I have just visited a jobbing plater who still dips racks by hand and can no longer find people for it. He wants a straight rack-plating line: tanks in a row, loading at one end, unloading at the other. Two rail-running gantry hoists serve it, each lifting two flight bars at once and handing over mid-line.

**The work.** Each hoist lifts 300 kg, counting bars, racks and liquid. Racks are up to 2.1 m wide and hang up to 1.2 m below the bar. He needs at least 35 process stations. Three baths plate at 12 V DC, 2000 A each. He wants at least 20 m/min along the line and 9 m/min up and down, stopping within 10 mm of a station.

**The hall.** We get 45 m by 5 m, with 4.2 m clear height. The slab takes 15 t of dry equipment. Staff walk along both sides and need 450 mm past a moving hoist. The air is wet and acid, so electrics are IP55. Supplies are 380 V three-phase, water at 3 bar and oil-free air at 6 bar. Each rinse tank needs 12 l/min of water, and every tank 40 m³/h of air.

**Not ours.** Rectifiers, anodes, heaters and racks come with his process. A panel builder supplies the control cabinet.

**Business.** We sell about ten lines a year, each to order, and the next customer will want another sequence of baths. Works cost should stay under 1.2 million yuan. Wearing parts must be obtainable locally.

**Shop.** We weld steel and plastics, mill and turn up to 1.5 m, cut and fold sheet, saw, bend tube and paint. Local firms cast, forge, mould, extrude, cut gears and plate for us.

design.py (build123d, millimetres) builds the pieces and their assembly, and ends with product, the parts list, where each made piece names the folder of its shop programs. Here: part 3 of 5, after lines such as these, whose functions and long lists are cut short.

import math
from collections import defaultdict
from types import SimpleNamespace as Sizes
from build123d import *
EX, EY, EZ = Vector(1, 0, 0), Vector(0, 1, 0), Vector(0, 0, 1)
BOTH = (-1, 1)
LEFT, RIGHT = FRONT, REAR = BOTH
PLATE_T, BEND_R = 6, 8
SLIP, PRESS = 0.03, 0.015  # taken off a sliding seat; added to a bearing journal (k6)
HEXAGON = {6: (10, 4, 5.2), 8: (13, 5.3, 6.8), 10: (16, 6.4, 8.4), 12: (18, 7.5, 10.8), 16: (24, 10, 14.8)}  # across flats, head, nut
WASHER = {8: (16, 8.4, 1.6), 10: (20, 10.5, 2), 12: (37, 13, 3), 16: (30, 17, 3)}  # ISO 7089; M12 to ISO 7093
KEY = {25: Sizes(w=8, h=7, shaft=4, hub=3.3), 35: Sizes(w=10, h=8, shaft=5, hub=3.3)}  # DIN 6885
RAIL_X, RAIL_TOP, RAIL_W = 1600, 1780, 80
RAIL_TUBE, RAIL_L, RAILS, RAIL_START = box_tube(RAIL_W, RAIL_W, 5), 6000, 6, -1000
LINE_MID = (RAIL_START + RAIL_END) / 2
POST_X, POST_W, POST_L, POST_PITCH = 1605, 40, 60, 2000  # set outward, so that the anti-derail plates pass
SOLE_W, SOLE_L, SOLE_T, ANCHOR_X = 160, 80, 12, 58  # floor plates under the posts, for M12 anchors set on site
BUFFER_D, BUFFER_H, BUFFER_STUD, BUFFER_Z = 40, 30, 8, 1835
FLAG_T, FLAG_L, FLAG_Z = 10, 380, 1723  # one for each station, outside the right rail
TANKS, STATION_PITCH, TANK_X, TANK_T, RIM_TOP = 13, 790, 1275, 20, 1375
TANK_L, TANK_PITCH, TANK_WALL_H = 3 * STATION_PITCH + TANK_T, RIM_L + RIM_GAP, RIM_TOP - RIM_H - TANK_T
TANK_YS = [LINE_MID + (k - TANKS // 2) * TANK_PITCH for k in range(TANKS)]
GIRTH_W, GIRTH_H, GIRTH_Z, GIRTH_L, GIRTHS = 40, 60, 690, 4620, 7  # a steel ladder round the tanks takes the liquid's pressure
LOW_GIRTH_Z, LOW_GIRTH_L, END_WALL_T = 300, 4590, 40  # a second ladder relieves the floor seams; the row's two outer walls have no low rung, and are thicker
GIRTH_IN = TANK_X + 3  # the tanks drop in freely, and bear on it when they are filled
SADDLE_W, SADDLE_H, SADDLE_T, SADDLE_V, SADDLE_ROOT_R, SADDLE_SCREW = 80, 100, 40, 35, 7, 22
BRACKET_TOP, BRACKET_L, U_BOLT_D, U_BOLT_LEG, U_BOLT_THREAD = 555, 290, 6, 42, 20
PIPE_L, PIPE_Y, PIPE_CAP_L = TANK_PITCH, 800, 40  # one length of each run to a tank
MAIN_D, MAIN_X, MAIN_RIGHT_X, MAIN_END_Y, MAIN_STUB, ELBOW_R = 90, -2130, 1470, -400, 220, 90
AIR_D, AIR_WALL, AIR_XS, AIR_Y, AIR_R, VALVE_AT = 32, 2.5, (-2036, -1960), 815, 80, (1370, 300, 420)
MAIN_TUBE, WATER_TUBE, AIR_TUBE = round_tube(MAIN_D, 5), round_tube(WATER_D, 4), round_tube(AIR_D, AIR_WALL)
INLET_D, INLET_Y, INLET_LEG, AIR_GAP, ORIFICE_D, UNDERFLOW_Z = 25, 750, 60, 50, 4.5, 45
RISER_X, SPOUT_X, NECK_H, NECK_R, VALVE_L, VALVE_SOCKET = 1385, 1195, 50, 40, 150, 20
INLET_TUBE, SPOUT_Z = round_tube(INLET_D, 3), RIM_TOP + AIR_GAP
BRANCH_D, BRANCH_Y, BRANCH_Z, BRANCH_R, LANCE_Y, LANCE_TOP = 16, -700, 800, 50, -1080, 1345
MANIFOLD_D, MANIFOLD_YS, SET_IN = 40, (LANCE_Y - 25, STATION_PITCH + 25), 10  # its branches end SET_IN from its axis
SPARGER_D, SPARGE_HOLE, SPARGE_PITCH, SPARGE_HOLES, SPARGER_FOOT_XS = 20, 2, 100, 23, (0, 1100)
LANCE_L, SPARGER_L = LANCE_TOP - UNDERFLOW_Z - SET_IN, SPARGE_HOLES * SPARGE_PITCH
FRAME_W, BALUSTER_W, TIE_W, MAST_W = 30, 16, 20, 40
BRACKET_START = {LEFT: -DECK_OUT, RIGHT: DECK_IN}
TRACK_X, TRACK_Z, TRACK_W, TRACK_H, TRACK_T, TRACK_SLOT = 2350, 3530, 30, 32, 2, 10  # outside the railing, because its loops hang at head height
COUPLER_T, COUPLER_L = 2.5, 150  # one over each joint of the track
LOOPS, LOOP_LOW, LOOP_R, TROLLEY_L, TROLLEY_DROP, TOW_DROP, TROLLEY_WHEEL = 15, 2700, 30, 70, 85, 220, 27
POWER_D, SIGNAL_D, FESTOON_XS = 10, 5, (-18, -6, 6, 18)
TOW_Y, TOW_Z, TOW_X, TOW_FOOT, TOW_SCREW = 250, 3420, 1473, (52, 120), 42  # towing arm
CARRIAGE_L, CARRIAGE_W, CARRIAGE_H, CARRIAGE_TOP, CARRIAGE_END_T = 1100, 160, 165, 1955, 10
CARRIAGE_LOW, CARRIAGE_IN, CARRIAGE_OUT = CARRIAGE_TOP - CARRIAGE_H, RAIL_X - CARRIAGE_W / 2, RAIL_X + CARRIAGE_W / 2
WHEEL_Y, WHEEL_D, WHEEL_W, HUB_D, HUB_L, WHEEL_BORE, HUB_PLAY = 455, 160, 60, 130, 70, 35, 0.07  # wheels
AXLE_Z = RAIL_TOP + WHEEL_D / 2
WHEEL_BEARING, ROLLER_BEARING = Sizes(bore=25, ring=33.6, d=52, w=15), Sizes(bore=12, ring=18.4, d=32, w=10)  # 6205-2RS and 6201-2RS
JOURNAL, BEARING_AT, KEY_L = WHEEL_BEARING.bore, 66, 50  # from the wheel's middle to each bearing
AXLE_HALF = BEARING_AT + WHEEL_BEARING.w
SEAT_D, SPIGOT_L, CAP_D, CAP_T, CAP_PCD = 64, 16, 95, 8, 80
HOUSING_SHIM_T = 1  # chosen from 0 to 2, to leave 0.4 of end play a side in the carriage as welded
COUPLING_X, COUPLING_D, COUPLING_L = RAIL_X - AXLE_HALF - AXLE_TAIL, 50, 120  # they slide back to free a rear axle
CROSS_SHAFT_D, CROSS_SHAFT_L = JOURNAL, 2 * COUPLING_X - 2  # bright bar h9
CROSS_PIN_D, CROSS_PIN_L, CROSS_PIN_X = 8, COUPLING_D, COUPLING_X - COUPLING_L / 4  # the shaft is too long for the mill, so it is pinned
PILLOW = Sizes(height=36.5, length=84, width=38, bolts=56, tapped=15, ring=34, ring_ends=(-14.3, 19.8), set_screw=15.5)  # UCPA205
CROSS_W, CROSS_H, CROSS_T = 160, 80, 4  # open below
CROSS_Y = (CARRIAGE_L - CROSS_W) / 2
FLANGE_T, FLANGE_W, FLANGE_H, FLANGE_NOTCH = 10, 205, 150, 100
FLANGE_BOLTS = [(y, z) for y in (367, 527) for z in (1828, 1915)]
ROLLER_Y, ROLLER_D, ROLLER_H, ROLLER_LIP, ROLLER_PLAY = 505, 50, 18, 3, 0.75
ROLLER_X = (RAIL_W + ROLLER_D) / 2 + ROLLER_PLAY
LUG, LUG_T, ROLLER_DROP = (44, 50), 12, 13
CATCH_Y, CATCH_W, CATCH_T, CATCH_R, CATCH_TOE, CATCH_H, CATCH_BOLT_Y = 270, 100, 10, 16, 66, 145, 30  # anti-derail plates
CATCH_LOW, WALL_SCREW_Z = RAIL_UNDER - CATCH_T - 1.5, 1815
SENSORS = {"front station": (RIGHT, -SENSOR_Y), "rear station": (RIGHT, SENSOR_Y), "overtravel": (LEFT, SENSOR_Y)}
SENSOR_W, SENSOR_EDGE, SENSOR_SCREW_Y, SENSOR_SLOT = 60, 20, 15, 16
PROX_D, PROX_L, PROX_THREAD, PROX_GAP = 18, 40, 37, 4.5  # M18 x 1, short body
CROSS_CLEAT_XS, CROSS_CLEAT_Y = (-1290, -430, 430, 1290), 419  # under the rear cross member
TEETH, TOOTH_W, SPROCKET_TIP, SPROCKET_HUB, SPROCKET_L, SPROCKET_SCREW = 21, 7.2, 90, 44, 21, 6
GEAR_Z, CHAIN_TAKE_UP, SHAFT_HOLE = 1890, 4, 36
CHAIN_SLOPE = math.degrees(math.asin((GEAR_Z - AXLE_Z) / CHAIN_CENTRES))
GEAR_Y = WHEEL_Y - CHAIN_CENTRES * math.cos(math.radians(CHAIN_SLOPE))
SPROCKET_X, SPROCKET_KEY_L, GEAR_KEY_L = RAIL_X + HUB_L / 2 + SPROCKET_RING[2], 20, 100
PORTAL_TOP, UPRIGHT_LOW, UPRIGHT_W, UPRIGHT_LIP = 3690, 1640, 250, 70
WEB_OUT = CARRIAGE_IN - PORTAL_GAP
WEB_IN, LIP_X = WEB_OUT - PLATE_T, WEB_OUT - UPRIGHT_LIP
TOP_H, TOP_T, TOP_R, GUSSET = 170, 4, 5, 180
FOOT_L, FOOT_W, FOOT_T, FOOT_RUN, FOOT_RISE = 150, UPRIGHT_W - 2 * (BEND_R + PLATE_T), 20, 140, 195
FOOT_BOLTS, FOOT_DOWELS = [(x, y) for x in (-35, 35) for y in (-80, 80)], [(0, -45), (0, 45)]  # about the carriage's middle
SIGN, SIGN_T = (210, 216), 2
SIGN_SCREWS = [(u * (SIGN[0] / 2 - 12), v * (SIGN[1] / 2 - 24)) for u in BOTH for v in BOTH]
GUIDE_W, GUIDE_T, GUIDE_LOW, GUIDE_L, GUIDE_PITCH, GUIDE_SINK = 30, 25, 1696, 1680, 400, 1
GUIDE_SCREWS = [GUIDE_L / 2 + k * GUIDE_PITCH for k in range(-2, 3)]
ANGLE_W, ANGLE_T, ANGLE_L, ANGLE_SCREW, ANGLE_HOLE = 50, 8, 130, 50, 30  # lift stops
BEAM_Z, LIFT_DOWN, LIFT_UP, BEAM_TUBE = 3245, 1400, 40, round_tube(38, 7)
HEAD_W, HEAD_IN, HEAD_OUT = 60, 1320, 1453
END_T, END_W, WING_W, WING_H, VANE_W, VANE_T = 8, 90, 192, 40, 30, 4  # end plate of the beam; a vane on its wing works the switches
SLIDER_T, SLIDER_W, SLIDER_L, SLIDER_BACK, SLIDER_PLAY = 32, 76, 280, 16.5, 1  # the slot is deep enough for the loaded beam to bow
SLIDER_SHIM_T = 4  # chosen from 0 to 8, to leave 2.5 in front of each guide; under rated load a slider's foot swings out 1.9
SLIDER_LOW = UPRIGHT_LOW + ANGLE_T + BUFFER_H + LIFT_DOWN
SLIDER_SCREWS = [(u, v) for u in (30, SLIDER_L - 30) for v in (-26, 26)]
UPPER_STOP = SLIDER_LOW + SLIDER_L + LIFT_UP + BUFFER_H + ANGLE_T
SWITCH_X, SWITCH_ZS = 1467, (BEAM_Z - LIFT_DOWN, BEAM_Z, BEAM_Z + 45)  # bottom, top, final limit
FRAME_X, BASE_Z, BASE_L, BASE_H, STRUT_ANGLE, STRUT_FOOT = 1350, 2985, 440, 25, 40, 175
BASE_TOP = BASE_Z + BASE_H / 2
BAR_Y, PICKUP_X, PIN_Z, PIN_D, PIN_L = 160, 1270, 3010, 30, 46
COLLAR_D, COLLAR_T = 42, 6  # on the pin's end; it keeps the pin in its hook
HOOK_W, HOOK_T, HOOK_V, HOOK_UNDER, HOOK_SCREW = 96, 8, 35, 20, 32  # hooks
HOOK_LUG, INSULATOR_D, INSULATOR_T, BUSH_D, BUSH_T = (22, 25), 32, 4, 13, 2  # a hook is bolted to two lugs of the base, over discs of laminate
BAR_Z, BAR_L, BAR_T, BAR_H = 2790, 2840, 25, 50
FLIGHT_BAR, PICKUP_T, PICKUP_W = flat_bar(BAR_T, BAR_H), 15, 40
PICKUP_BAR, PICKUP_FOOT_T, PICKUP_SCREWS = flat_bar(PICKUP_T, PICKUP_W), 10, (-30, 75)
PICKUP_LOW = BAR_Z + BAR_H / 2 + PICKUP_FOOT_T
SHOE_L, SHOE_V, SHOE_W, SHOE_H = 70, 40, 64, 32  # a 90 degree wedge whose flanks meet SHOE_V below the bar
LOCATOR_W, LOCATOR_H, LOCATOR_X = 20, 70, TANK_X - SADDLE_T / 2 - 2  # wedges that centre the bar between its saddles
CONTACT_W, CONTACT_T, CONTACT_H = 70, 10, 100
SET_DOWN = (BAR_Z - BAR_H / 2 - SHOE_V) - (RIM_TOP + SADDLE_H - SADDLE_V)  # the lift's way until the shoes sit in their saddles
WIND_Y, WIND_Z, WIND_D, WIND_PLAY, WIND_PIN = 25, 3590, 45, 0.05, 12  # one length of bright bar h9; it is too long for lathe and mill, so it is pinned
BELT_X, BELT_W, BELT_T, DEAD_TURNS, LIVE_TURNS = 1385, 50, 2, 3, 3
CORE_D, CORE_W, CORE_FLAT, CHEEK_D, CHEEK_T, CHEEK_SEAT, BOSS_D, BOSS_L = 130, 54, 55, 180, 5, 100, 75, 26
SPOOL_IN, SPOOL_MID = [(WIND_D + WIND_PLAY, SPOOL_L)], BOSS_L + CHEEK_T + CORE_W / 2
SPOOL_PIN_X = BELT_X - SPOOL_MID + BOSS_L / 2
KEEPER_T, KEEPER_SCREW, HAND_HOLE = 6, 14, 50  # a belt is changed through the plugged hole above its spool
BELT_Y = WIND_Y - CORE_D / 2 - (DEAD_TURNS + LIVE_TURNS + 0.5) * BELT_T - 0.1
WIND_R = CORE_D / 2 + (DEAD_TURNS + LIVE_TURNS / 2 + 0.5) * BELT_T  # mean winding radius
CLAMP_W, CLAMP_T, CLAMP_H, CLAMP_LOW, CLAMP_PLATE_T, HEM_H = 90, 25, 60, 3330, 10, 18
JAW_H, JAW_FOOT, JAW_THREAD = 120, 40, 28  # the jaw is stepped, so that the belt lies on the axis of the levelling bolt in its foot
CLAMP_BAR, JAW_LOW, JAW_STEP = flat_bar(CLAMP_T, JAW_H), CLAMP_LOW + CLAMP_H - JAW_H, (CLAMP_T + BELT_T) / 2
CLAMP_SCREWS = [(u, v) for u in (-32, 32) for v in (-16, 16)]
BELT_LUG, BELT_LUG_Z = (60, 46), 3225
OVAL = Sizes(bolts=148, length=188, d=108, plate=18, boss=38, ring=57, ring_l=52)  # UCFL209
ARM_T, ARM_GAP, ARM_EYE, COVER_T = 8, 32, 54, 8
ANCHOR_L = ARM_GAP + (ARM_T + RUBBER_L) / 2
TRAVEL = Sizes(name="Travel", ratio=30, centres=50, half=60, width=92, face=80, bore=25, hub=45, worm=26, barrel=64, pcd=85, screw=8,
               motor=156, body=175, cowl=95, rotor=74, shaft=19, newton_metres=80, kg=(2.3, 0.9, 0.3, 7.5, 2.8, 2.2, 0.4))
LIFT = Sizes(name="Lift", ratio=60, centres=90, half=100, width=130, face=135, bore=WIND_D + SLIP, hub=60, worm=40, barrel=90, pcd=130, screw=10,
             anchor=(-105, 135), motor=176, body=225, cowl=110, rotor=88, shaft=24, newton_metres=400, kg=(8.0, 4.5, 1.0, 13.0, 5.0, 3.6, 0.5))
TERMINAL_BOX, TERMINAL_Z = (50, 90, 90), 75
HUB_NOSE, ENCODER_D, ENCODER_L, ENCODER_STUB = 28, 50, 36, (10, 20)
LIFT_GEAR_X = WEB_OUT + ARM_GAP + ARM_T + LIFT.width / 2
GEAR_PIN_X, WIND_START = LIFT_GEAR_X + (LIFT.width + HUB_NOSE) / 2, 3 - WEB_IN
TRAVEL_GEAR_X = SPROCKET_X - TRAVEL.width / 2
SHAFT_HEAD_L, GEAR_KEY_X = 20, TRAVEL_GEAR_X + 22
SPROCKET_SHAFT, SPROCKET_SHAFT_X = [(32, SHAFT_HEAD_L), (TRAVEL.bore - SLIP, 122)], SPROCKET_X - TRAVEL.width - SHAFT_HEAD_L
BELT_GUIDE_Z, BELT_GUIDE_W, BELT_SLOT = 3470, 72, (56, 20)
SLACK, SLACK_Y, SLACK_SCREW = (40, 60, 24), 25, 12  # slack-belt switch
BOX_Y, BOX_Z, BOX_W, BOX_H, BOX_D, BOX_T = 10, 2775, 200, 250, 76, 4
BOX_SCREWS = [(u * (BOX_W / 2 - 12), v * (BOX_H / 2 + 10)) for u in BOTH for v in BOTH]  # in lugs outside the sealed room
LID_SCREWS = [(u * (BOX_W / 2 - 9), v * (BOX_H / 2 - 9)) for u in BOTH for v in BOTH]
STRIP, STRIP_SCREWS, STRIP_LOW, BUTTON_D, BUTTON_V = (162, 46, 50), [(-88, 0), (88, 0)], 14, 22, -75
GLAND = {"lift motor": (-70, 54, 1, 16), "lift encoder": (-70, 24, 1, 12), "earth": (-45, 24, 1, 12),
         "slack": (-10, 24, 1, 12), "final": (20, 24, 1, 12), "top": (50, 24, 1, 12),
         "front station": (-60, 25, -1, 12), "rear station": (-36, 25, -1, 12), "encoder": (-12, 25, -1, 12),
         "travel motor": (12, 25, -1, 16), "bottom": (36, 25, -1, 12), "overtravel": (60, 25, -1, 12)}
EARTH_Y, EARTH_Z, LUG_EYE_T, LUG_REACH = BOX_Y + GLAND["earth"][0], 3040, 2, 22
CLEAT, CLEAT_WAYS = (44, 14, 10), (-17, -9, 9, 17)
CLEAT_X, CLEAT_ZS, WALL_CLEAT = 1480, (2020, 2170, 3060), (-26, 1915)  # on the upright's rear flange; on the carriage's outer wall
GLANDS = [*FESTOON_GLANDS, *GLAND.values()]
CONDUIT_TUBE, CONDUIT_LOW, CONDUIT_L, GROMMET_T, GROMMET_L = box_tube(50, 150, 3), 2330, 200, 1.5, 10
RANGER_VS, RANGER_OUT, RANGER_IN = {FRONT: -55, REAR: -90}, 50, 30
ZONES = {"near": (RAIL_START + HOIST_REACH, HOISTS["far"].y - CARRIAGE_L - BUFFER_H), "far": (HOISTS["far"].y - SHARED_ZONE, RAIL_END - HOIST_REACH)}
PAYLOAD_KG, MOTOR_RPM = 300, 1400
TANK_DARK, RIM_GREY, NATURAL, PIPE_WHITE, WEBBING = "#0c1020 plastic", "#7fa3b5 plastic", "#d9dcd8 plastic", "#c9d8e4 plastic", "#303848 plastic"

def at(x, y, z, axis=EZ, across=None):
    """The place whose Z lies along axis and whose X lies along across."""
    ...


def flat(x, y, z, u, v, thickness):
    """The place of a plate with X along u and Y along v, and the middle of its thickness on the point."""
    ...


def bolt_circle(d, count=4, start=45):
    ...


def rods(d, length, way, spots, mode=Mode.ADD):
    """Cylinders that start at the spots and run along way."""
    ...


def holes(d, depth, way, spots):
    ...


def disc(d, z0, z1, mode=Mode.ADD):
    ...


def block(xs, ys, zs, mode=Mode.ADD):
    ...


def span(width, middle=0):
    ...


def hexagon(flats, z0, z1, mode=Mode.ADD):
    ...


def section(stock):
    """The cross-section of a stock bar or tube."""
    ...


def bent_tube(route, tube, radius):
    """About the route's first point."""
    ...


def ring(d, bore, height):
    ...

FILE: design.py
def make_track_coupler():
    """Its screws draw it tight round the ends of two lengths."""
    with BuildPart() as piece:
        block(span(TRACK_W + 2 * COUPLER_T), span(COUPLER_L), (-COUPLER_T, TRACK_H + COUPLER_T))
        rods(10, COUPLER_T + 4, EX, [(TRACK_W / 2, y, TRACK_H / 2) for y in span(COUPLER_L / 2)])
        block(span(TRACK_W), span(COUPLER_L), (0, TRACK_H), Mode.SUBTRACT)
        block(span(TRACK_SLOT + 6), span(COUPLER_L), (-COUPLER_T, 0), Mode.SUBTRACT)
    return piece.part


def trolley(drop, window=False, fixed=False):
    """Hangs from the underside of the track, z = 0; the axis of its cable saddle lies drop below."""
    saddle = 2 * LOOP_R - POWER_D
    with BuildPart() as piece:
        block(span(4), span(TROLLEY_L), (LOOP_R + POWER_D - drop, 20))
        block(span(1.6), span(12), (-drop, 0))
        rods(saddle, 56, EX, [(-28, 0, -drop)])
        holes(saddle - 6, 56, EX, [(-28, 0, -drop)])
        block(span(60), span(60), (-drop - saddle, -drop), Mode.SUBTRACT)
        if fixed:
            block(span(TRACK_W - 2 * TRACK_T), span(TROLLEY_L), (TRACK_T, 20))
        else:
            rods(TROLLEY_WHEEL, 25.4, EX, [(-12.7, y, TRACK_T + TROLLEY_WHEEL / 2) for y in span(40)])
        if window:
            block(span(4), span(FRAME_W + 0.4), span(80, TOW_Z - TRACK_Z), Mode.SUBTRACT)
    return piece.part


def make_pipe_elbow():
    """About the corner of its two legs, which run along +X and +Y."""
    with BuildPart() as piece:
        revolve(Plane.YZ.offset(ELBOW_R) * section(MAIN_TUBE), Axis((ELBOW_R, ELBOW_R, 0), EZ), -90)
    return piece.part


def make_return_bend():
    """From the air pipe's end, which is the origin, round to the header's."""
    with BuildPart() as piece:
        revolve(Plane.XZ * section(AIR_TUBE), Axis(((AIR_XS[1] - AIR_XS[0]) / 2, 0, 0), EZ), -180)
    return piece.part


def pipe_cap(tube):
    with BuildPart() as piece:
        disc(tube["d"], 0, PIPE_CAP_L)
        fillet(piece.edges().sort_by(Axis.Z)[-1], tube["wall"])
        disc(tube["d"] - 2 * tube["wall"], 0, PIPE_CAP_L - 2 * tube["wall"], Mode.SUBTRACT)
    return piece.part


def spigot_elbow(tube, leg):
    """From the end of one leg along +Z, and on along +X."""
    return bent_tube([(0, 0, 0), (0, 0, leg), (leg, 0, leg)], tube, tube["d"])


def make_swan_neck():
    """Rises from its valve, crosses the rim along +X and turns down."""
    reach = RISER_X - SPOUT_X
    return bent_tube([(0, 0, 0), (0, 0, NECK_H), (reach, 0, NECK_H), (reach, 0, 0)], INLET_TUBE, NECK_R)


def lever_valve(tube, length):
    """Along Z, with its lever on +X."""
    body = tube["d"] + 31
    with BuildPart() as piece:
        disc(tube["d"], 0, length)
        disc(body, *span(70, length / 2))
        rods(18, body - 6, EX, [(0, 0, length / 2)])
        block(span(12, body), span(20), span(84, length / 2 + 14))
        Hole(tube["d"] / 2 - tube["wall"])
    return piece.part


def make_inlet_valve():
    with BuildPart() as piece:
        add(lever_valve(INLET_TUBE, VALVE_L))
        with Locations((0, 0, VALVE_SOCKET)):
            add(ring(INLET_D - 1, ORIFICE_D, 3))
    return piece.part


def make_lance_valve():
    """A compression nut grips the steel branch."""
    with BuildPart() as piece:
        add(lever_valve(INLET_TUBE, VALVE_L))
        hexagon(30, 0, VALVE_SOCKET)
        Hole(BRANCH_D / 2)
    return piece.part


def u_bolt(d):
    """Goes over a pipe that lies along Y on z = 0."""
    radius = (d + U_BOLT_D) / 2
    with BuildPart() as piece:
        with BuildSketch(Plane.XY.offset(d / 2)), Locations((-radius, 0)):
            Circle(U_BOLT_D / 2)
        revolve(axis=Axis((0, 0, d / 2), EY), revolution_arc=180)
        rods(U_BOLT_D, d / 2 + U_BOLT_LEG, -EZ, [(k * radius, 0, d / 2) for k in BOTH])
    return piece.part


def make_air_valve():
    with BuildPart() as piece:
        disc(46, -20, 70)
        disc(AIR_D + 0.1, -20, 0, Mode.SUBTRACT)
        rods(16, 70, -EX, [(0, 0, 30)])
        rods(90, 10, -EX, [(-70, 0, 30)])
        holes(24, 10, -EX, [(-70, u, 30 + v) for u, v in bolt_circle(50, 5)])
        disc(AIR_D - 2 * AIR_WALL, 0, 70, Mode.SUBTRACT)
    return piece.part


# ================================================================ putting it together
PLACES, BODIES = defaultdict(list), defaultdict(list, line=[])
ORDER, JOINS, JOINTS, COUPLES, DRIVES, STOPS, CABLES, TOOLS, MOUNTED = ([] for _ in range(9))


class Group:
    """Pieces that are put together step by step. Each step records its copies' places, bodies and joins."""

    def __init__(self, name, body="line", origin=(0, 0, 0)):
        self.name, self.body, self.origin, self.steps = name, body, Vector(origin), []

    def part(self, name, body=None):
        """A smaller group that is built aside."""
        return Group(f"{self.name} {name}", body or self.body, self.origin)

    def point(self, x, y, z):
        return tuple(self.origin + Vector(x, y, z))

    def copy(self, piece, place, body=None):
        PLACES[piece].append(Pos(self.origin) * place)
        name = f"{piece}-{len(PLACES[piece])}"
        BODIES[body or self.body].append(name)
        return name

    def step(self, names, way):
        """way leads from the place outward: one move, a list of moves, or a word for what is formed in place."""
        if isinstance(way, str):
            self.steps.append({"put": names, "in_place": way})
        elif isinstance(way, list):
            self.steps.append({"put": names, "path": [tuple(move) for move in way]})
        else:
            self.steps.append({"put": names, "from": tuple(way.normalized()), "travel": way.length})
        return names

    def put_all(self, piece, places, way, body=None, **joins):
        names = self.step([self.copy(piece, place, body) for place in places], way)
        JOINS.extend([name, other, kind] for kind, others in joins.items() for other in others for name in names)
        return names

    def put(self, piece, place, way=EZ * 100, body=None, **joins):
        return self.put_all(piece, [place], way, body, **joins)[0]

    def unit(self, parts, way):
        """The parts of one bought unit, as (piece, place, body)."""
        return self.step([self.copy(*part) for part in parts], way)

    def screw(self, piece, points, way, body=None):
        """Screws, nuts or studs that seat on the points and come from way."""
        axis = way[0] if isinstance(way, list) else way
        return self.put_all(piece, [Plane(tuple(point), z_dir=axis).location for point in points], way, body)

    def key(self, d, length, x, y, z, way=EZ * 20, body=None, up=1):
        """A parallel key in the top of a shaft along X, or in its underside."""
        return self.put(f"Key {KEY[d].w}x{length}", at(x, y, z + up * (d / 2 - KEY[d].shaft), EZ * up), way, body)

    def take(self, group, way):
        ORDER.append({"group": group.name, "steps": group.steps})
        self.step([f"@{group.name}"], way)

    def hinge(self, body, point, axis):
        JOINTS.append({"name": body, "type": "hinge", "on": self.body, "moves": body, "at": self.point(*point), "axis": tuple(axis)})

    def lead(self, d, *corners, finish="black rubber"):
        """A cable that stays on this body."""
        CABLES.append({"d": d, "finish": finish, "through": bent(self.body, [self.point(*corner) for corner in corners], 3.2 * d)})


def bent(body, corners, radius):
    """A cable's points and directions along straight runs with round corners."""
    points = [Vector(corner) for corner in corners]
    ways = [(b - a).normalized() for a, b in zip(points, points[1:])]
    through = [(points[0], ways[0])]
    for point, before, after in zip(points[1:], ways, ways[1:]):
        back = radius * math.tan(math.radians(before.get_angle(after)) / 2)
        through += [(point - before * back, before), (point + after * back, after)]
    return [[body, tuple(point), tuple(way)] for point, way in [*through, (points[-1], ways[-1])]]


def join(kind, firsts, seconds):
    JOINS.extend([a, b, kind] for a, b in zip(firsts, seconds))


def run_of(group, piece, places, way, kind="weld"):
    """Lengths laid end to end, each joined to the one before."""
    names = [group.put(piece, place, way) for place in places]
    if kind:
        join(kind, names, names[1:])
    return names


# ---------------------------------------------------------------- the hoist
def fit_wheel(truck, hoist, side, end):
    """The wheel goes in from below, its axle from the inner side, then a bearing and its housing from each side."""
    x, y, out = side * RAIL_X, end * WHEEL_Y, EX * side
    body = hoist.drive if end == REAR else f"{truck.name} idler"
    wheel, shaft = truck.part(f"wheel {end}", body), truck.part(f"axle {end}", body)
    hub = wheel.put("Wheel hub", at(x - side * HUB_L / 2, y, AXLE_Z, out, EZ))
    tyre = wheel.put("Tyre", at(x - side * WHEEL_W / 2, y, AXLE_Z, out, EZ), out * 80, glue=[hub])
    truck.take(wheel, EZ * -200)
    piece = "Idler axle" if end == FRONT else "Left drive axle" if side == LEFT else "Right drive axle"
    axle = shaft.put(piece, at(side * (RAIL_X - AXLE_HALF if end == FRONT else COUPLING_X), y, AXLE_Z, out, EZ))
    shaft.key(WHEEL_BORE, KEY_L, x, y, AXLE_Z)
    chained = (side, end) == (RIGHT, REAR)
    if chained:
        shaft.key(JOURNAL, SPROCKET_KEY_L, SPROCKET_X + SPROCKET_L / 2, y, AXLE_Z)
        hoist.sprocket = truck.put("Sprocket", at(SPROCKET_X, y, AXLE_Z, out, EZ), [EY * -30, EZ * -200], body)
        for piece, face in (("Hub ring", x + HUB_L / 2), ("Sprocket ring", SPROCKET_X + SPROCKET_L)):
            truck.put(piece, at(face, y, AXLE_Z, out, EZ), EZ * -200, body)
    truck.take(shaft, out * -400)
    if not chained:
        truck.put("Wheel spacer", at(x + side * HUB_L / 2, y, AXLE_Z, out), out * 220, body)
    for k in BOTH:
        way, seat = EX * k, at(x + k * BEARING_AT, y, AXLE_Z, EX * k)
        inner, _ = truck.unit([("Wheel bearing inner", seat, body), ("Wheel bearing outer", seat)], way * 200)
        join("press", [inner], [axle])
        truck.put("Housing shim", at(x + k * CARRIAGE_W / 2, y, AXLE_Z, way), way * 200)
        through = end == REAR and k != side
        place = at(x + k * (CARRIAGE_W / 2 + HOUSING_SHIM_T - SPIGOT_L), y, AXLE_Z, way)
        truck.put("Open housing" if through else "Closed housing", place, way * 200)
        truck.screw("Screw M6x16", [(place * Pos(u, v, SPIGOT_L + CAP_T)).position for u, v in bolt_circle(CAP_PCD)], way * 30)
    if end == FRONT or side == RIGHT:
        truck.hinge(body, (x, y, AXLE_Z), EX)
        COUPLES.append({"follows": body, "drive": hoist.travel, "between": [tyre, hoist.rails[side]], "friction": True, "planet": True,
                        "ratio": -math.degrees(2 / WHEEL_D)})


def build_carriage(whole, hoist, side):
    x = side * RAIL_X
    truck = whole.part("left carriage" if side == LEFT else "right carriage")
    shell = truck.put("Left carriage" if side == LEFT else "Right carriage", at(x, 0, CARRIAGE_TOP, -EZ, EY))
    bolts = FLANGE_BOLTS + [(CATCH_Y + k * CATCH_BOLT_Y, WALL_SCREW_Z) for k in BOTH]
    nuts = [at(side * (CARRIAGE_IN + PLATE_T), end * y, z, EX * side) for end in BOTH for y, z in bolts]
    truck.put_all("Weld nut M10", nuts, [EX * side * 20, EZ * -250], weld=[shell])
    for piece, end in (("Carriage front", FRONT), ("Carriage back", REAR)):
        place = flat(x, end * (CARRIAGE_L - CARRIAGE_END_T) / 2, CARRIAGE_LOW, EX, EZ, CARRIAGE_END_T)
        hoist.ends[side, end] = truck.put(piece, place, EY * end * 50, weld=[shell])
    rollers = [(x + k * ROLLER_X, end * ROLLER_Y) for end in BOTH for k in BOTH if side == RIGHT]  # one rail guides, the other only carries
    top = CARRIAGE_LOW - LUG_T - ROLLER_DROP
    for spot in rollers:
        truck.put("Roller lug", Pos(*spot, CARRIAGE_LOW - LUG_T), EZ * -50, weld=[shell])
    for end in BOTH:
        fit_wheel(truck, hoist, side, end)
    for k, spot in enumerate(rollers, 1):
        body, seat = f"{whole.name} roller {k}", at(*spot, top, -EZ)
        roller = truck.part(f"roller {k}", body)
        tread = roller.put("Guide roller", Pos(*spot, top + ROLLER_LIP - ROLLER_H))
        _, outer = roller.unit([("Roller bearing inner", seat, truck.body), ("Roller bearing outer", seat)], EZ * -40)
        join("press", [outer], [tread])
        truck.put("Roller spacer", Pos(*spot, top), EZ * -40)
        truck.take(roller, EZ * -40)
        truck.screw("Screw M12x35", [(*spot, top - ROLLER_BEARING.w)], EZ * -50)
        truck.hinge(body, (*spot, top), EZ)  # it turns only while it touches the rail
    truck.key(JOURNAL, KEY_L, side * (COUPLING_X + COUPLING_L / 4), WHEEL_Y, AXLE_Z, body=hoist.drive)
    hoist.buffers[side], = truck.screw("Buffer", [(x, CARRIAGE_L / 2, BUFFER_Z)], EY * 30)
    return truck

def build_chassis(whole, hoist):
    """The cross members and the cross shaft go onto the left carriage, and the right carriage is slid onto them."""
    def bolt_up(side):
        spots = [(end * y, z) for end in BOTH for y, z in FLANGE_BOLTS]
        whole.screw("Bolt M10x25", [(side * (CARRIAGE_IN - FLANGE_T), *spot) for spot in spots], EX * -side * 40)

    whole.take(build_carriage(whole, hoist, LEFT), EZ * 100)
    for piece, end in (("Front cross member", FRONT), ("Rear cross member", REAR)):
        member = whole.part(piece.lower())
        channel = member.put(piece, at(FLANGE_T - CARRIAGE_IN, end * CROSS_Y, CARRIAGE_TOP, EX, -EY))
        for side in BOTH:
            place = flat(side * (CARRIAGE_IN - FLANGE_T / 2), end * WHEEL_Y, AXLE_Z, EY * end, EZ, FLANGE_T)
            member.put("Cross flange", place, EX * side * 50, weld=[channel])
        if end == REAR:
            member.put_all("Cable cleat", [at(x, CROSS_CLEAT_Y, CARRIAGE_TOP - CROSS_T, -EZ, EY) for x in CROSS_CLEAT_XS], EZ * -100)
            member.screw("Screw M5x16", [(x, CROSS_CLEAT_Y, CARRIAGE_TOP - CROSS_T - CLEAT[2]) for x in CROSS_CLEAT_XS], EZ * -100)
        whole.take(member, [EX * 120, EZ * 300])
    bolt_up(LEFT)

    line, axis = whole.part("cross shaft", hoist.drive), (WHEEL_Y, AXLE_Z)
    shaft = line.put("Cross shaft", at(-CROSS_SHAFT_L / 2, *axis, EX))
    line.unit([("Pillow block", at(0, *axis, EX, EZ), whole.body), ("Pillow insert", at(0, *axis, EX, EZ))], EX * 1600)
    for side in BOTH:
        line.put("Coupling", at(side * COUPLING_X, *axis, EX * side, EZ), EX * side * 80)
        line.put("Spring pin", at(side * CROSS_PIN_X, WHEEL_Y - CROSS_PIN_L / 2, AXLE_Z, EY), EY * 100, press=[shaft])
    whole.take(line, [EX * 80, EZ * -300])
    feet = span(PILLOW.bolts, WHEEL_Y)
    whole.put_all("Bearing packer", [Pos(0, y, AXLE_Z + PILLOW.height) for y in feet], [EX * 80, EZ * -200])
    whole.screw("Bolt M10x70", [(0, y, CARRIAGE_TOP) for y in feet], EZ * 80)
    whole.take(build_carriage(whole, hoist, RIGHT), EX * 200)
    bolt_up(RIGHT)
    whole.screw("Set screw M6x6", [(PILLOW.set_screw, WHEEL_Y, AXLE_Z - CROSS_SHAFT_D / 2 - 6)], EZ * -40, hoist.drive)
    seats = [(side * (COUPLING_X + COUPLING_L / 4), WHEEL_Y, AXLE_Z - (JOURNAL - SLIP) / 2 - 10) for side in BOTH]
    whole.screw("Set screw M8x10", seats, EZ * -40, hoist.drive)


def foot_slope(side):
    """The middle of the sloping face of an upright's foot: X up the slope, Z out of it."""
    uphill, out = Vector(-side * FOOT_RUN, 0, FOOT_RISE), Vector(side * FOOT_RISE, 0, FOOT_RUN)
    return Plane((side * (WEB_OUT + FOOT_RUN / 2), 0, CARRIAGE_TOP + FOOT_T + FOOT_RISE / 2), x_dir=uphill, z_dir=out)


def weld_portal(portal):
    """MAG welded on a flat table."""
    beam = portal.put("Top beam", at(0, 0, PORTAL_TOP, -EZ))
    for side in BOTH:
        out = EX * side
        post = portal.put("Left upright" if side == LEFT else "Right upright", at(side * WEB_OUT, 0, UPRIGHT_LOW, -out, EZ), out * 100, weld=[beam])
        portal.put("Upright cap", flat(side * LIP_X, 0, PORTAL_TOP - TOP_T / 2, EY, out, TOP_T), weld=[post, beam])
        gussets = [portal.put("Gusset", flat(side * LIP_X, end * (UPRIGHT_W - TOP_T) / 2, PORTAL_TOP - TOP_H, -out, -EZ, TOP_T),
                              EY * end * 50, weld=[post, beam]) for end in BOTH]
        portal.put("Belt guide", Pos(side * BELT_X, 0, BELT_GUIDE_Z), EZ * -200, weld=gussets)
        foot = portal.put("Foot plate", at(side * (WEB_OUT + FOOT_L / 2), 0, CARRIAGE_TOP, EZ, out), out * 50, weld=[post])
        cheeks = [flat(side * WEB_OUT, end * (FOOT_W - PLATE_T) / 2, CARRIAGE_TOP + FOOT_T, out, EZ, PLATE_T) for end in BOTH]
        cheeks = portal.put_all("Foot cheek", cheeks, out * 200, weld=[post, foot])
        portal.put("Left foot face" if side == LEFT else "Right foot face", foot_slope(side).location, out * 200, weld=cheeks)
    middle = (WEB_OUT + CONDUIT_TUBE["w"] / 2, BOX_Y)
    conduit = portal.put("Conduit", Pos(*middle, CONDUIT_LOW), EX * 100, weld=[post])
    for z, way in ((CONDUIT_LOW, -EZ), (CONDUIT_LOW + CONDUIT_L, EZ)):  # after painting
        portal.put("Conduit grommet", at(*middle, z, way), way * 30, glue=[conduit])
    return beam


def spool_place(side):
    """The middle of a spool's core: Z outward along the shaft, X down."""
    return at(side * BELT_X, WIND_Y, WIND_Z, EX * side, -EZ)


def fit_winding_shaft(portal, hoist, beam):
    """Bearings and spools go up into the top beam, and the shaft is pushed through them from the right."""
    axis = (WIND_Y, WIND_Z)
    for side in BOTH:
        out, seat = EX * side, at(side * WEB_IN, *axis, EX * -side, EZ)
        from_below = [out * -400, EZ * -400]
        portal.unit([("Flange bearing", seat), ("Flange insert", seat, hoist.winder)], from_below)
        portal.screw("Bolt M16x45", [(side * WEB_OUT, WIND_Y, z) for z in span(OVAL.bolts, WIND_Z)], out * 60)
        portal.screw("Lock nut M16", [(side * (WEB_IN - OVAL.plate), WIND_Y, z) for z in span(OVAL.bolts, WIND_Z)], out * -40)
        spool, place = portal.part(f"spool {side}", hoist.winder), spool_place(side)
        core = spool.put("Spool", place * Pos(0, 0, -SPOOL_MID))
        for k in BOTH:
            spool.put("Spool cheek", at(side * BELT_X + k * CORE_W / 2, *axis, EX * k), EX * k * 50, weld=[core])
        keeper = -CORE_FLAT - BELT_T
        spool.put("Belt keeper", place * Pos(keeper - KEEPER_T / 2, 0, -BELT_W / 2), EZ * 60)
        spool.screw("Sunk screw M6x20", [(place * Pos(keeper - KEEPER_T, 0, k * KEEPER_SCREW)).position for k in BOTH], EZ * 60)
        # The belt's end goes under the keeper before these screws are tightened
        spool.put("Belt dead turns" if hoist.down else "Belt coil", place, "wound")
        portal.take(spool, from_below)
        portal.put("Blanking plug", Pos(side * BELT_X, WIND_Y, PORTAL_TOP), snap=[beam])
    hoist.shaft = portal.put("Winding shaft", at(WIND_START, *axis, EX, -EZ), EX * 3300, hoist.winder)
    for side in BOTH:
        portal.put("Spool pin", Pos(side * SPOOL_PIN_X, WIND_Y, WIND_Z - BOSS_D / 2), EZ * -400, hoist.winder, press=[hoist.shaft])
        portal.screw("Set screw M8x10", [(side * (WEB_IN - OVAL.ring_l + 7), WIND_Y, WIND_Z - WIND_D / 2 - 10)], EZ * -2000, hoist.winder)


def build_lift_beam(whole, hoist):
    lift = Group(hoist.lift, hoist.lift, whole.point(0, 0, -hoist.down))
    beam = lift.put("Lift beam", at(PLATE_T - HEAD_IN, 0, BEAM_Z, EX))
    lean = math.radians(STRUT_ANGLE)
    for side in BOTH:
        out, x = EX * side, side * FRAME_X
        cap = lift.put("Head cap", at(side * HEAD_IN, 0, BEAM_Z, -out), out * 50, weld=[beam])
        head = lift.put("Beam head", at(side * HEAD_IN, 0, BEAM_Z, out), out * 50, weld=[cap])
        lift.put("Belt lug", Pos(side * BELT_X, -(HEAD_W + BELT_LUG[1]) / 2, BELT_LUG_Z), EY * -50, weld=[head])
        post = lift.put("Hanger post", Pos(x, 0, BASE_TOP), EZ * -50, weld=[head])
        base = lift.put("Hanger base", flat(x, 0, BASE_Z, EY * side, -out, BASE_H), EZ * -50, weld=[post])
        for end in BOTH:
            along, across = Vector(0, -end * math.sin(lean), math.cos(lean)), Vector(0, end * math.cos(lean), math.sin(lean))
            lift.put("Hanger strut", at(x, end * STRUT_FOOT, BASE_TOP, along, across), EY * end * 250, weld=[post, base])
        wing = lift.put("Slider plate", at(side * HEAD_OUT, 0, SLIDER_LOW, out, EZ), out * 50, weld=[head])
    lift.put("Switch vane", at(SWITCH_X, WING_W / 2, BEAM_Z, EY), EY * 50, weld=[wing])
    for side in BOTH:
        out, lug = EX * side, FRAME_X - FRAME_W / 2 - HOOK_LUG[1]
        lift.put("Slider shim", at(side * (HEAD_OUT + END_T), 0, SLIDER_LOW + SLIDER_L / 2, out, EZ), out * 50)
        hoist.sliders[side] = lift.put("Slider", at(side * (HEAD_OUT + END_T + SLIDER_SHIM_T), 0, SLIDER_LOW, out, EZ), out * 50)
        lift.screw("Screw M8x30", [(side * HEAD_OUT, v, SLIDER_LOW + u) for u, v in SLIDER_SCREWS], out * -40)
        for y in span(2 * BAR_Y):
            face, ys = lug - INSULATOR_T - HOOK_T, span(2 * HOOK_SCREW, y)
            lift.screw("Hook insulator", [(side * lug, v, BASE_Z) for v in ys], out * -50)
            hoist.hook = lift.put("Hook", flat(side * (face + HOOK_T / 2), y, BASE_Z, EY, EZ, HOOK_T), out * -50)
            for piece, seat in (("Insulating bush", face), ("Washer M10", face - BUSH_T), ("Bolt M10x35", face - BUSH_T - WASHER[10][2])):
                lift.screw(piece, [(side * seat, v, BASE_Z) for v in ys], out * -50)
        # The levelling bolt carries the beam on its head, in pure tension; the nuts lock it.
        x, middle, back = side * BELT_X, CLAMP_LOW + CLAMP_H / 2, BELT_Y + BELT_T / 2
        lift.screw("Bolt M12x65", [(x, BELT_Y, BELT_LUG_Z)], EZ * -110)
        for z in (BELT_LUG_Z + LUG_T, JAW_LOW - HEXAGON[12][2]):
            lift.screw("Nut M12", [(x, BELT_Y, z)], EZ * 100)
        jaw = lift.put("Belt clamp", at(x - CLAMP_W / 2, BELT_Y, JAW_LOW + JAW_H / 2, EX))
        tail = lift.put("Belt tail", Pos(x, BELT_Y, CLAMP_LOW), clamp=[jaw])
        lift.put("Clamp plate", at(x, back, middle, EY), EY * 50, clamp=[tail])
        lift.screw("Screw M8x25", [(x + u, back + CLAMP_PLATE_T, middle + v) for u, v in CLAMP_SCREWS], EY * 40)
        leaves = BELT_Y + LIVE_TURNS * BELT_T * hoist.down / LIFT_DOWN
        for u in (*span(BELT_W - BELT_T, x), x):
            CABLES.append({"d": BELT_T, "finish": WEBBING, "through": [
                [hoist.winder, whole.point(u, WIND_Y, WIND_Z + WIND_Y - leaves), (0, -1, 0)], [whole.body, whole.point(u, leaves, WIND_Z), (0, 0, -1)],
                [lift.body, lift.point(u, BELT_Y, CLAMP_LOW + CLAMP_H), (0, 0, -1)]]})
    TOOLS.append({"on": hoist.hook, "at": lift.point(0, 0, PIN_Z), "payload_kg": PAYLOAD_KG})
    return lift


def build_portal(whole, hoist):
    portal = whole.part("portal")
    fit_winding_shaft(portal, hoist, weld_portal(portal))
    for side in BOTH:
        portal.put("Guide rail", at(side * (WEB_IN - GUIDE_T / 2), 0, GUIDE_LOW, EZ, EX * side), EX * -side * 100)
        portal.screw("Sunk screw M6x30", [(side * (WEB_IN - GUIDE_T + GUIDE_SINK), 0, GUIDE_LOW + z) for z in GUIDE_SCREWS], EX * -side * 50)
    portal.take(build_lift_beam(whole, hoist), EZ * (hoist.down - 2100))
    for side in BOTH:
        for z, up, reach in ((UPRIGHT_LOW, 1, -LIFT_DOWN), (UPPER_STOP, -1, LIFT_UP)):
            stop, inward = portal.part(f"stop {side} {up}"), EX * -side
            stop.put("Stop angle", flat(side * WEB_IN, 0, z, inward, EZ * up, ANGLE_L))
            buffer, = stop.screw("Buffer", [(side * (WEB_IN - ANGLE_HOLE), 0, z + up * ANGLE_T)], EZ * up * 60)
            portal.take(stop, EZ * -80 if up > 0 else [EZ * 10, inward * 400, EY * 300])
            portal.screw("Screw M6x14", [(side * (WEB_IN - ANGLE_T), k * ANGLE_SCREW, z + up * ANGLE_HOLE) for k in BOTH], [inward * 400, EY * 300])
            STOPS.append({"joint": hoist.lift, "at": reach + hoist.down, "between": [hoist.sliders[side], buffer]})
    slope = foot_slope(LEFT)
    portal.put("Name plate", slope.offset(TOP_T).location, slope.z_dir * 30)
    portal.screw("Button screw M4x6", [slope.from_local_coords((u, v, TOP_T + SIGN_T)) for u, v in SIGN_SCREWS], slope.z_dir * 20)
    return portal


def gearmotor(whole, gear, place, output):
    """The bought unit as a group of its own. Gives the group, its motor and rotor, its cable outlet and its encoder's place."""
    name, spinner = gear.name, f"{whole.name} {gear.name.lower()} rotor"
    up = -1 if gear is LIFT else 1  # the side on which the motor lies
    flange = at(*(place * Pos(gear.centres, gear.face)).position, EZ * up, EY * up)
    encoder = ("Lift encoder", flange * Pos(0, 0, gear.body + gear.cowl)) if gear is LIFT else ("Encoder", place * at(gear.centres, -gear.half, 0, -EY))
    drive = whole.part(f"{name.lower()} drive")
    _, wheel, pinion, stator, cage, *_ = drive.unit([
        (f"{name} gearbox", place), (f"{name} worm wheel", at(*place.position, EX, -EZ), output), (f"{name} worm", flange, spinner),
        (f"{name} motor", flange), (f"{name} rotor", flange, spinner), (f"{name} brake", flange), (f"{name} fan cowl", flange), encoder], EZ * 100)
    whole.hinge(spinner, flange.position, flange.z_axis.direction)
    COUPLES.append({"follows": spinner, "drive": output, "ratio": gear.ratio, "between": [pinion, wheel], "unit": True})
    outlet = flange * Pos((gear.motor + TERMINAL_BOX[0]) / 2, 0, TERMINAL_Z + TERMINAL_BOX[2] / 2)
    return Sizes(group=drive, parts=[stator, cage], outlet=outlet.position, encoder=(encoder[1] * Pos(0, 0, ENCODER_L - 8)).position)


def fit_travel_drive(whole, hoist):
    """The gearbox is lowered into the carriage and bolted to its inner wall, in slots that tension the chain."""
    axis, output, wall = (GEAR_Y, GEAR_Z), f"{whole.name} sprocket shaft", CARRIAGE_IN
    whole.hinge(output, (TRAVEL_GEAR_X, *axis), EX)
    chain_drive = {"follows": output, "drive": hoist.drive}
    COUPLES.append(chain_drive)
    unit = gearmotor(whole, TRAVEL, at(TRAVEL_GEAR_X, *axis, -EX, -EY), output)
    whole.take(unit.group, [EX * (RAIL_X - TRAVEL_GEAR_X), EZ * 400])
    whole.put("Gearbox spacer", at(wall + PLATE_T, *axis, EX), [EY * -130, EZ * -200])
    for piece, seat in (("Washer M8", wall), ("Bolt M8x45", wall - WASHER[8][2])):
        whole.screw(piece, [(seat, GEAR_Y + u, GEAR_Z + v) for u, v in bolt_circle(TRAVEL.pcd)], EX * -60)
    sprocket = whole.put("Sprocket", at(SPROCKET_X, *axis, EX, -EZ), EZ * -200, output)
    shaft = Group(output, output, whole.origin)
    shaft.put("Sprocket shaft", at(SPROCKET_SHAFT_X, *axis, EX, -EZ))
    shaft.key(TRAVEL.bore, GEAR_KEY_L, GEAR_KEY_X, *axis, EZ * -20, up=-1)
    whole.take(shaft, EX * -200)
    key_top = TRAVEL.bore / 2 + KEY[TRAVEL.bore].h - KEY[TRAVEL.bore].shaft
    whole.screw("Set screw M6x6", [(SPROCKET_X + SPROCKET_SCREW, GEAR_Y, GEAR_Z - key_top - 6)], EZ * -200, output)
    plane = at(SPROCKET_X + SPROCKET_L - TOOTH_W / 2, WHEEL_Y, AXLE_Z, EX, EZ)
    chain_drive.update(between=[sprocket, hoist.sprocket], belt=whole.put("Chain", plane * Rot(0, 0, -CHAIN_SLOPE), "opened"))
    return unit


def fit_lift_drive(whole, hoist):
    """The gearbox slides onto the winding shaft and is pinned to it, so that nothing can slip between brake and spools."""
    place = at(LIFT_GEAR_X, WIND_Y, WIND_Z, -EX, EY)
    unit, outer = gearmotor(whole, LIFT, place, hoist.winder), place * at(0, 0, -LIFT.width / 2, -EZ)
    anchor = (WIND_Y + LIFT.anchor[0], WIND_Z - LIFT.anchor[1])
    arm = unit.group.put("Lift torque arm", place * Pos(0, 0, LIFT.width / 2), EX * -80)
    unit.group.screw("Screw M10x25", [(place * Pos(u, v, LIFT.width / 2 + ARM_T)).position for u, v in bolt_circle(LIFT.pcd)], EX * -40)
    unit.group.put("Anchor bush", at(WEB_OUT + ANCHOR_L, *anchor, -EX), EX * -40, glue=[arm])
    whole.put("Anchor sleeve", at(WEB_OUT, *anchor, EX), EX * 50)
    whole.take(unit.group, EX * 300)
    whole.put("Gearbox pin", Pos(GEAR_PIN_X, WIND_Y, WIND_Z - LIFT.hub / 2), EZ * 200, hoist.winder, press=[hoist.shaft])
    whole.put("Lift shaft cover", outer, EX * 60)
    whole.screw("Screw M10x25", [(outer * Pos(u, v, COVER_T)).position for u, v in bolt_circle(LIFT.pcd, 2)], EX * 40)
    whole.screw("Washer M12", [(WEB_OUT + ANCHOR_L, *anchor)], EX * 80)
    whole.screw("Bolt M12x70", [(WEB_OUT + ANCHOR_L + WASHER[12][2], *anchor)], EX * 80)
    whole.screw("Lock nut M12", [(WEB_IN, *anchor)], EX * -25)
    return unit


def terminal(entry, z=None):
    """The terminal behind a gland, or the point at height z on the gland's axis."""
    u, out, end, _ = entry
    return WEB_OUT + out, BOX_Y + u, BOX_Z + end * STRIP[1] / 2 if z is None else z


def fit_earth(group, place, *corners):
    """A ring lug under a screw of its own, on bare metal, and its wire."""
    way = place.z_axis.direction * 100
    group.put("Earth lug", place, way)
    group.screw("Screw M6x8", [(place * Pos(0, 0, LUG_EYE_T)).position], way)
    tail = [(place * Pos(0, -LUG_REACH - v, 2 * LUG_EYE_T)).position for v in (-10, 15)]
    group.lead(SIGNAL_D, *tail, *corners, finish="green and yellow plastic")


def fit_junction_box(whole, hoist):
    back, lid = at(WEB_OUT, BOX_Y, BOX_Z, EX), WEB_OUT + BOX_D
    whole.put("Junction box", back, EX * 100)
    whole.screw("Screw M5x10", [(WEB_OUT + BOX_T, BOX_Y + u, BOX_Z + v) for u, v in BOX_SCREWS], EX * 100)
    whole.put("Terminal strip", back * Pos(0, 0, STRIP_LOW), EX * 100)
    whole.screw("Screw M4x12", [(WEB_OUT + STRIP_LOW + BOX_T, BOX_Y + u, BOX_Z + v) for u, v in STRIP_SCREWS], EX * 100)
    for entry in GLANDS:
        whole.screw(f"Gland M{entry[3]}", [terminal(entry, BOX_Z + entry[2] * BOX_H / 2)], EZ * entry[2] * 20)
    for end, v in RANGER_VS.items():
        whole.screw("Distance switch" if end == hoist.facing else "Screw plug", [(WEB_OUT + RANGER_OUT, BOX_Y + end * BOX_W / 2, BOX_Z + v)], EY * end * 50)
    tail = Vector(WEB_OUT + RANGER_OUT, BOX_Y + hoist.facing * (BOX_W / 2 - RANGER_IN), BOX_Z + RANGER_VS[hoist.facing])
    bend = tail - EY * hoist.facing * 22
    whole.lead(SIGNAL_D, tail, bend, (bend.X, bend.Y, BOX_Z - STRIP[1] / 2))
    door, button = whole.part("lid"), (BOX_Y, BOX_Z + BUTTON_V)
    door.put("Box lid", at(lid, BOX_Y, BOX_Z, EX))
    door.screw("Stop button", [(lid + BOX_T, *button)], EX * 60)
    door.screw("Button nut", [(lid, *button)], EX * -60)
    whole.take(door, EX * 100)
    whole.screw("Screw M4x12", [(lid + BOX_T, BOX_Y + u, BOX_Z + v) for u, v in LID_SCREWS], EX * 30)
    whole.lead(SIGNAL_D, (WEB_OUT + STRIP[2], BOX_Y, button[1] + BUTTON_D / 2), (WEB_OUT + STRIP[2], BOX_Y, BOX_Z - STRIP[1] / 2))
    fit_earth(whole, at(WEB_OUT, EARTH_Y, EARTH_Z, EX), terminal(GLAND["earth"], BOX_Z + BOX_H / 2 + 40), terminal(GLAND["earth"]))


def fit_switches(whole, hoist, travel, lift):
    """The switches, and the lead of each device through its cleats to its terminal."""
    def wire(d, name, level, *corners):
        whole.lead(d, *corners, terminal(GLAND[name], level), terminal(GLAND[name]))

    def along_flange(name, way, start, level, *corners):
        x, y = CLEAT_X + CLEAT_WAYS[way], (UPRIGHT_W + SIGNAL_D) / 2
        wire(SIGNAL_D, name, level, *corners, (x, y, start), (x, y, level), (terminal(GLAND[name])[0], y, level))

    def up_carriage(name, way, *corners):
        x, y = CARRIAGE_OUT + SIGNAL_D / 2, WALL_CLEAT[0] + CLEAT_WAYS[way]
        wire(SIGNAL_D, name, below - 50, *corners, (x, y, WALL_CLEAT[1] - 30), (x, y, CARRIAGE_TOP + FOOT_T))

    above, below, tails = BOX_Z + BOX_H / 2 + 60, CONDUIT_LOW - 25, {}
    for name, (side, y) in SENSORS.items():
        seat, face = side * RAIL_X + CARRIAGE_W / 2 + PLATE_T, side * RAIL_X + RAIL_W / 2 + FLAG_T + PROX_GAP
        z, bend = FLAG_Z if side == RIGHT else hoist.limit_z, face + PROX_L + 17
        whole.put("Sensor bracket", flat(seat - PLATE_T / 2, y, FLAG_Z, EY, EZ, PLATE_T), EX * 60)
        whole.screw("Screw M6x12", [(seat, y + k * SENSOR_SCREW_Y, WALL_SCREW_Z) for k in BOTH], EX * 30)
        whole.screw("Proximity switch", [(face, y, z)], EX * 60)
        whole.screw("Switch nut", [(seat, y, z)], EX * 60)
        tails[name] = [(face + PROX_L, y, z), (bend, y, z), (bend, y, z + 50)]
    face = WING_W / 2 + VANE_T + PROX_GAP
    whole.screw("Proximity switch", [(SWITCH_X, face, z) for z in SWITCH_ZS], EY * 50)
    whole.screw("Switch nut", [(SWITCH_X, UPRIGHT_W / 2, z) for z in SWITCH_ZS], EY * 70)
    for name, z, back, rise in zip(("bottom", "top", "final"), SWITCH_ZS, (20, 20, 35), (50, -50, -80)):
        tails[name] = [(SWITCH_X, face + PROX_L + v, z + w) for v, w in ((0, 0), (back, 0), (back, rise))]
    whole.put("Slack belt switch", Pos(BELT_X, SLACK_Y, BELT_GUIDE_Z), [EZ * -5, EX * -300])
    whole.screw("Screw M5x30", [(BELT_X + k * SLACK_SCREW, SLACK_Y, BELT_GUIDE_Z - SLACK[2]) for k in BOTH], [EZ * -40, EX * -400, EY * 300])
    for place in [at(CARRIAGE_OUT, *WALL_CLEAT, EX), *[at(CLEAT_X, UPRIGHT_W / 2, z, EY) for z in CLEAT_ZS]]:
        whole.put("Cable cleat", place, place.z_axis.direction * 50)
        whole.screw("Screw M5x16", [(place * Pos(0, 0, CLEAT[2])).position], place.z_axis.direction * 50)

    wire(POWER_D, "lift motor", EARTH_Z + 60, lift.outlet, lift.outlet - EZ * 100)
    wire(POWER_D, "travel motor", below - 40, travel.outlet, (travel.outlet.X, travel.outlet.Y, below - 40))
    wire(SIGNAL_D, "lift encoder", lift.encoder.Z, lift.encoder - EX * ENCODER_D / 2, (terminal(GLAND["lift encoder"])[0], lift.encoder.Y, lift.encoder.Z))
    up_carriage("front station", 0, *tails["front station"])
    up_carriage("rear station", 3, *tails["rear station"])
    under_wall = [(CARRIAGE_OUT + x, 60, CARRIAGE_LOW + z) for x, z in ((-20, 12), (-20, -25), (14, -25), (14, 10))]
    up_carriage("encoder", 2, travel.encoder - EY * ENCODER_D / 2, travel.encoder - EY * 70, *under_wall)
    x, y, top = CLEAT_X + CLEAT_WAYS[0], CROSS_CLEAT_Y + CLEAT_WAYS[0], CARRIAGE_TOP - CROSS_T - SIGNAL_D / 2
    across = [(-x, y - 60, AXLE_Z), (-x, y, AXLE_Z), (-x, y, top), (x, y, top), (x, y, AXLE_Z), (x, y - 60, AXLE_Z), (x, y - 200, top)]
    along_flange("overtravel", 0, CLEAT_ZS[0] - 30, below, *tails["overtravel"], *across)
    along_flange("bottom", 2, CLEAT_ZS[0] - 40, below - 20, *tails["bottom"])
    along_flange("top", 1, CLEAT_ZS[2] + 40, above, *tails["top"])
    along_flange("final", 2, CLEAT_ZS[2] + 40, above + 15, *tails["final"])
    slack, under = BELT_GUIDE_Z - SLACK[2] / 2, BEAM_Z + 90
    along_flange("slack", 3, BEAM_Z, above + 30, (BELT_X, SLACK_Y + SLACK[1] / 2, slack), (BELT_X, 100, slack), (BELT_X, 100, under),
                 (BELT_X, 150, under), (CLEAT_X + CLEAT_WAYS[3], 150, under))


def build_hoist(line, name, sizes, rails):
    """Builds one hoist, lowers it onto the rails, and gives the names of its joints and of the copies that others meet."""
    whole = Group(f"{name} hoist", f"{name} hoist", (0, sizes.y, 0))
    hoist = Sizes(**vars(sizes), body=whole.body, travel=f"{name} travel", lift=f"{name} lift", drive=f"{name} drive wheels",
                  winder=f"{name} winding shaft", ends={}, buffers={}, sliders={},
                  rails={side: rail_under(rails[side], sizes.y) for side in BOTH})
    hoist.slide = {"name": hoist.travel, "type": "slide", "on": "line", "moves": whole.body, "at": whole.point(0, 0, RAIL_TOP), "axis": (0, 1, 0),
                   "range": [y - sizes.y for y in ZONES[name]]}
    JOINTS.append(hoist.slide)
    JOINTS.append({"name": hoist.lift, "type": "slide", "on": whole.body, "moves": hoist.lift, "at": whole.point(0, 0, BEAM_Z - hoist.down),
                   "axis": (0, 0, 1), "range": (hoist.down - LIFT_DOWN, hoist.down + LIFT_UP)})
    whole.hinge(hoist.winder, (0, WIND_Y, WIND_Z), EX)

    build_chassis(whole, hoist)
    whole.take(build_portal(whole, hoist), EZ * 600)
    for piece, seat in (("Washer M16", CARRIAGE_TOP - PLATE_T), ("Bolt M16x25", CARRIAGE_TOP - PLATE_T - WASHER[16][2])):
        whole.screw(piece, [(side * RAIL_X + x, y, seat) for side in BOTH for x, y in FOOT_BOLTS], EZ * -200)
    for side in BOTH:
        shell = f"{'Left' if side == LEFT else 'Right'} carriage-{len(PLACES['Left carriage'])}"
        whole.put_all("Dowel 10x20", [Pos(side * RAIL_X + x, y, CARRIAGE_TOP - PLATE_T) for x, y in FOOT_DOWELS], EZ * -200, press=[shell])
    travel, lift = fit_travel_drive(whole, hoist), fit_lift_drive(whole, hoist)
    fit_junction_box(whole, hoist)
    fit_switches(whole, hoist, travel, lift)
    line.take(whole, EZ * 2500)
    for side in BOTH:
        x, ys, way = side * (CARRIAGE_IN - CATCH_T), span(2 * CATCH_Y, sizes.y), [EX * -side * 400, EZ * 400]
        line.put_all("Derail guard", [at(x, y, CATCH_LOW, EZ, EY * -side) for y in ys], way, whole.body)
        line.screw("Bolt M10x25", [(x, y + k * CATCH_BOLT_Y, WALL_SCREW_Z) for y in ys for k in BOTH], way, whole.body)

    # The winding radius grows from 72 to 78 mm as the belts wind on; the ratio is their mean
    COUPLES.append({"follows": hoist.winder, "drive": hoist.lift, "ratio": -math.degrees(1 / WIND_R), "cable": True})
    for joint, parts, gear, radius in ((hoist.travel, travel.parts, TRAVEL, WHEEL_D / 2), (hoist.lift, lift.parts, LIFT, WIND_R)):
        newtons = round(gear.newton_metres * 1000 / radius, -2)
        DRIVES.append({"joint": joint, "by": parts, "rated": newtons, "peak": 1.5 * newtons, "brake": True,
                       "speed": round(MOTOR_RPM / gear.ratio / 60 * 2 * math.pi * radius)})
    return hoist


def hang_flight_bars(line, hoist):
    """Copper bars with silver-soldered shoes, locators and contact plates; their steel pick-ups lie in the hooks."""
    for end in BOTH:
        name = "front flight bar" if end == FRONT else "rear flight bar"
        load, top = Group(name, name, (0, hoist.y + end * BAR_Y, 0)), BAR_Z + BAR_H / 2
        bar = load.put("Flight bar", at(-BAR_L / 2, 0, BAR_Z, EX))
        load.put_all("Bar shoe", [at(x - SHOE_L / 2, 0, top - BAR_H, EX) for x in span(2 * LOCATOR_X + SHOE_L)], EZ * -50, solder=[bar])
        locators = [at(side * (LOCATOR_X - LOCATOR_W / 2), 0, top - BAR_H, -EZ, EX * -side) for side in BOTH]
        load.put_all("Bar locator", locators, EZ * -50, solder=[bar])
        plates = [Pos(x, end * (BAR_T + CONTACT_T) / 2, top - CONTACT_H) for x in span(BAR_L - CONTACT_W)]
        load.put_all("Contact plate", plates, EY * end * 50, solder=[bar])
        for side in BOTH:
            pickup = load.part(f"pick-up {side}")
            foot = pickup.put("Pickup foot", Pos(side * (PICKUP_X + sum(PICKUP_SCREWS) / 2), 0, top))
            post = pickup.put("Pickup post", Pos(side * PICKUP_X, 0, PICKUP_LOW), weld=[foot])
            root = at(side * (PICKUP_X + PICKUP_T / 2), 0, PIN_Z, EX * side)
            pin = pickup.put("Pickup pin", root, EX * side * 50, weld=[post])
            pickup.put("Pin collar", root * Pos(0, 0, PIN_L - COLLAR_T), EX * side * 50, weld=[pin])
            load.take(pickup, EZ * 50)
            load.screw("Screw M8x25", [(side * (PICKUP_X + x), 0, PICKUP_LOW) for x in PICKUP_SCREWS], EZ * 40)
        line.take(load, [EZ * 50, EY * end * 400])
        JOINTS.append({"name": name, "type": "slide", "on": hoist.lift, "moves": name, "at": load.point(0, 0, PIN_Z), "axis": (0, 0, 1),
                       "range": (0, LIFT_DOWN - SET_DOWN), "loose": True})


# ---------------------------------------------------------------- the line
def rail_under(names, y):
    return names[int((y - RAIL_START) // RAIL_L)]


def anchor_down(line, spots):
    soles = line.put_all("Sole plate", [Pos(*spot, 0) for spot in spots], EZ * 50)
    MOUNTED.extend(soles)
    return soles


def saddle_places(y):
    return [flat(x, y + end * BAR_Y, RIM_TOP, EY, EZ, SADDLE_T) for x in span(2 * TANK_X) for end in BOTH]


def set_ladder(line, piece, length, z, rung_ys, tie_ys):
    """Gives, for each side, the girths that its ties will meet."""
    start = LINE_MID - GIRTHS * length / 2
    rungs, tied = line.put_all("Cross girth", [at(-GIRTH_IN, y, z, EX) for y in rung_ys], EZ * 100), {}
    for side in BOTH:
        places = [at(side * (GIRTH_IN + GIRTH_W / 2), start + k * length, z, EY) for k in range(GIRTHS)]
        girths = run_of(line, piece, places, EX * side * 100)
        at_rungs, tied[side] = ([girths[int((y - start) // length)] for y in ys] for ys in (rung_ys, tie_ys))
        join("weld", rungs, at_rungs)
    return tied


def set_frame(line):
    """The rail posts and the ladders of girths are welded before any plastic comes near. Gives the posts of each side."""
    girth_ys, tied, posts = [TANK_YS[0] + (k - 0.5) * TANK_PITCH for k in range(TANKS + 1)], POST_YS[1:-1:2], {}
    ladders = {LOW_GIRTH_Z: set_ladder(line, "Low side girth", LOW_GIRTH_L, LOW_GIRTH_Z, girth_ys[1:-1], tied),
               GIRTH_Z: set_ladder(line, "Side girth", GIRTH_L, GIRTH_Z, girth_ys, tied)}
    for side in BOTH:
        out = EX * side
        soles = anchor_down(line, [(side * POST_X, y) for y in POST_YS])
        posts[side] = line.put_all("Rail post", [at(side * POST_X, y, SOLE_T, EZ, out) for y in POST_YS], EZ * 1700)
        join("weld", posts[side], soles)
        for z, girths in ladders.items():
            ties = line.put_all("Girth tie", [at(side * (GIRTH_IN + GIRTH_W), y, z, out) for y in tied], EZ * 1500)
            join("weld", ties, posts[side][1:-1:2])
            join("weld", ties, girths[side])
    brackets = line.put_all("Right pipe bracket", [bracket_place(RIGHT, y) for y in POST_YS if has_bracket(y)], EX * 100)
    join("weld", brackets, [post for y, post in zip(POST_YS, posts[RIGHT]) if has_bracket(y)])
    return posts


def has_bracket(y):
    return PIPE_Y < y < TANKS * PIPE_L


def bracket_place(side, y):
    return at(BRACKET_START[side], y, BRACKET_TOP - FRAME_W / 2, EX)

def fit_spargers(tank, floors, partitions):
    """The manifold is pushed through the partitions, and a sparger is set into it under each station."""
    manifold = tank.put("Air manifold", at(-SPOUT_X, MANIFOLD_YS[0], UNDERFLOW_Z, EY), EY * -2100, weld=partitions)
    for end, y in zip(BOTH, MANIFOLD_YS):
        tank.put("Manifold cap", at(-SPOUT_X, y, UNDERFLOW_Z, EY * end), EY * end * 400, weld=[manifold])
    ys = [k * STATION_PITCH for k in (-1, 0, 1)]
    spargers = tank.put_all("Sparger", [at(SET_IN - SPOUT_X, y, UNDERFLOW_Z, EX) for y in ys], [EX * 30, EZ * RIM_TOP], weld=[manifold])
    join("weld", tank.put_all("Sparger cap", [at(SET_IN - SPOUT_X + SPARGER_L, y, UNDERFLOW_Z, EX) for y in ys], EX * 200), spargers)
    for x in SPARGER_FOOT_XS:
        feet = tank.put_all("Sparger foot", [Pos(x, y, TANK_T) for y in ys], [EY * 60, EZ * RIM_TOP])
        join("weld", feet, [floors[y > 0] for y in ys])
        join("weld", feet, spargers)
    return tank.put("Air lance", Pos(-SPOUT_X, LANCE_Y, UNDERFLOW_Z + SET_IN), EZ * RIM_TOP, weld=[manifold])
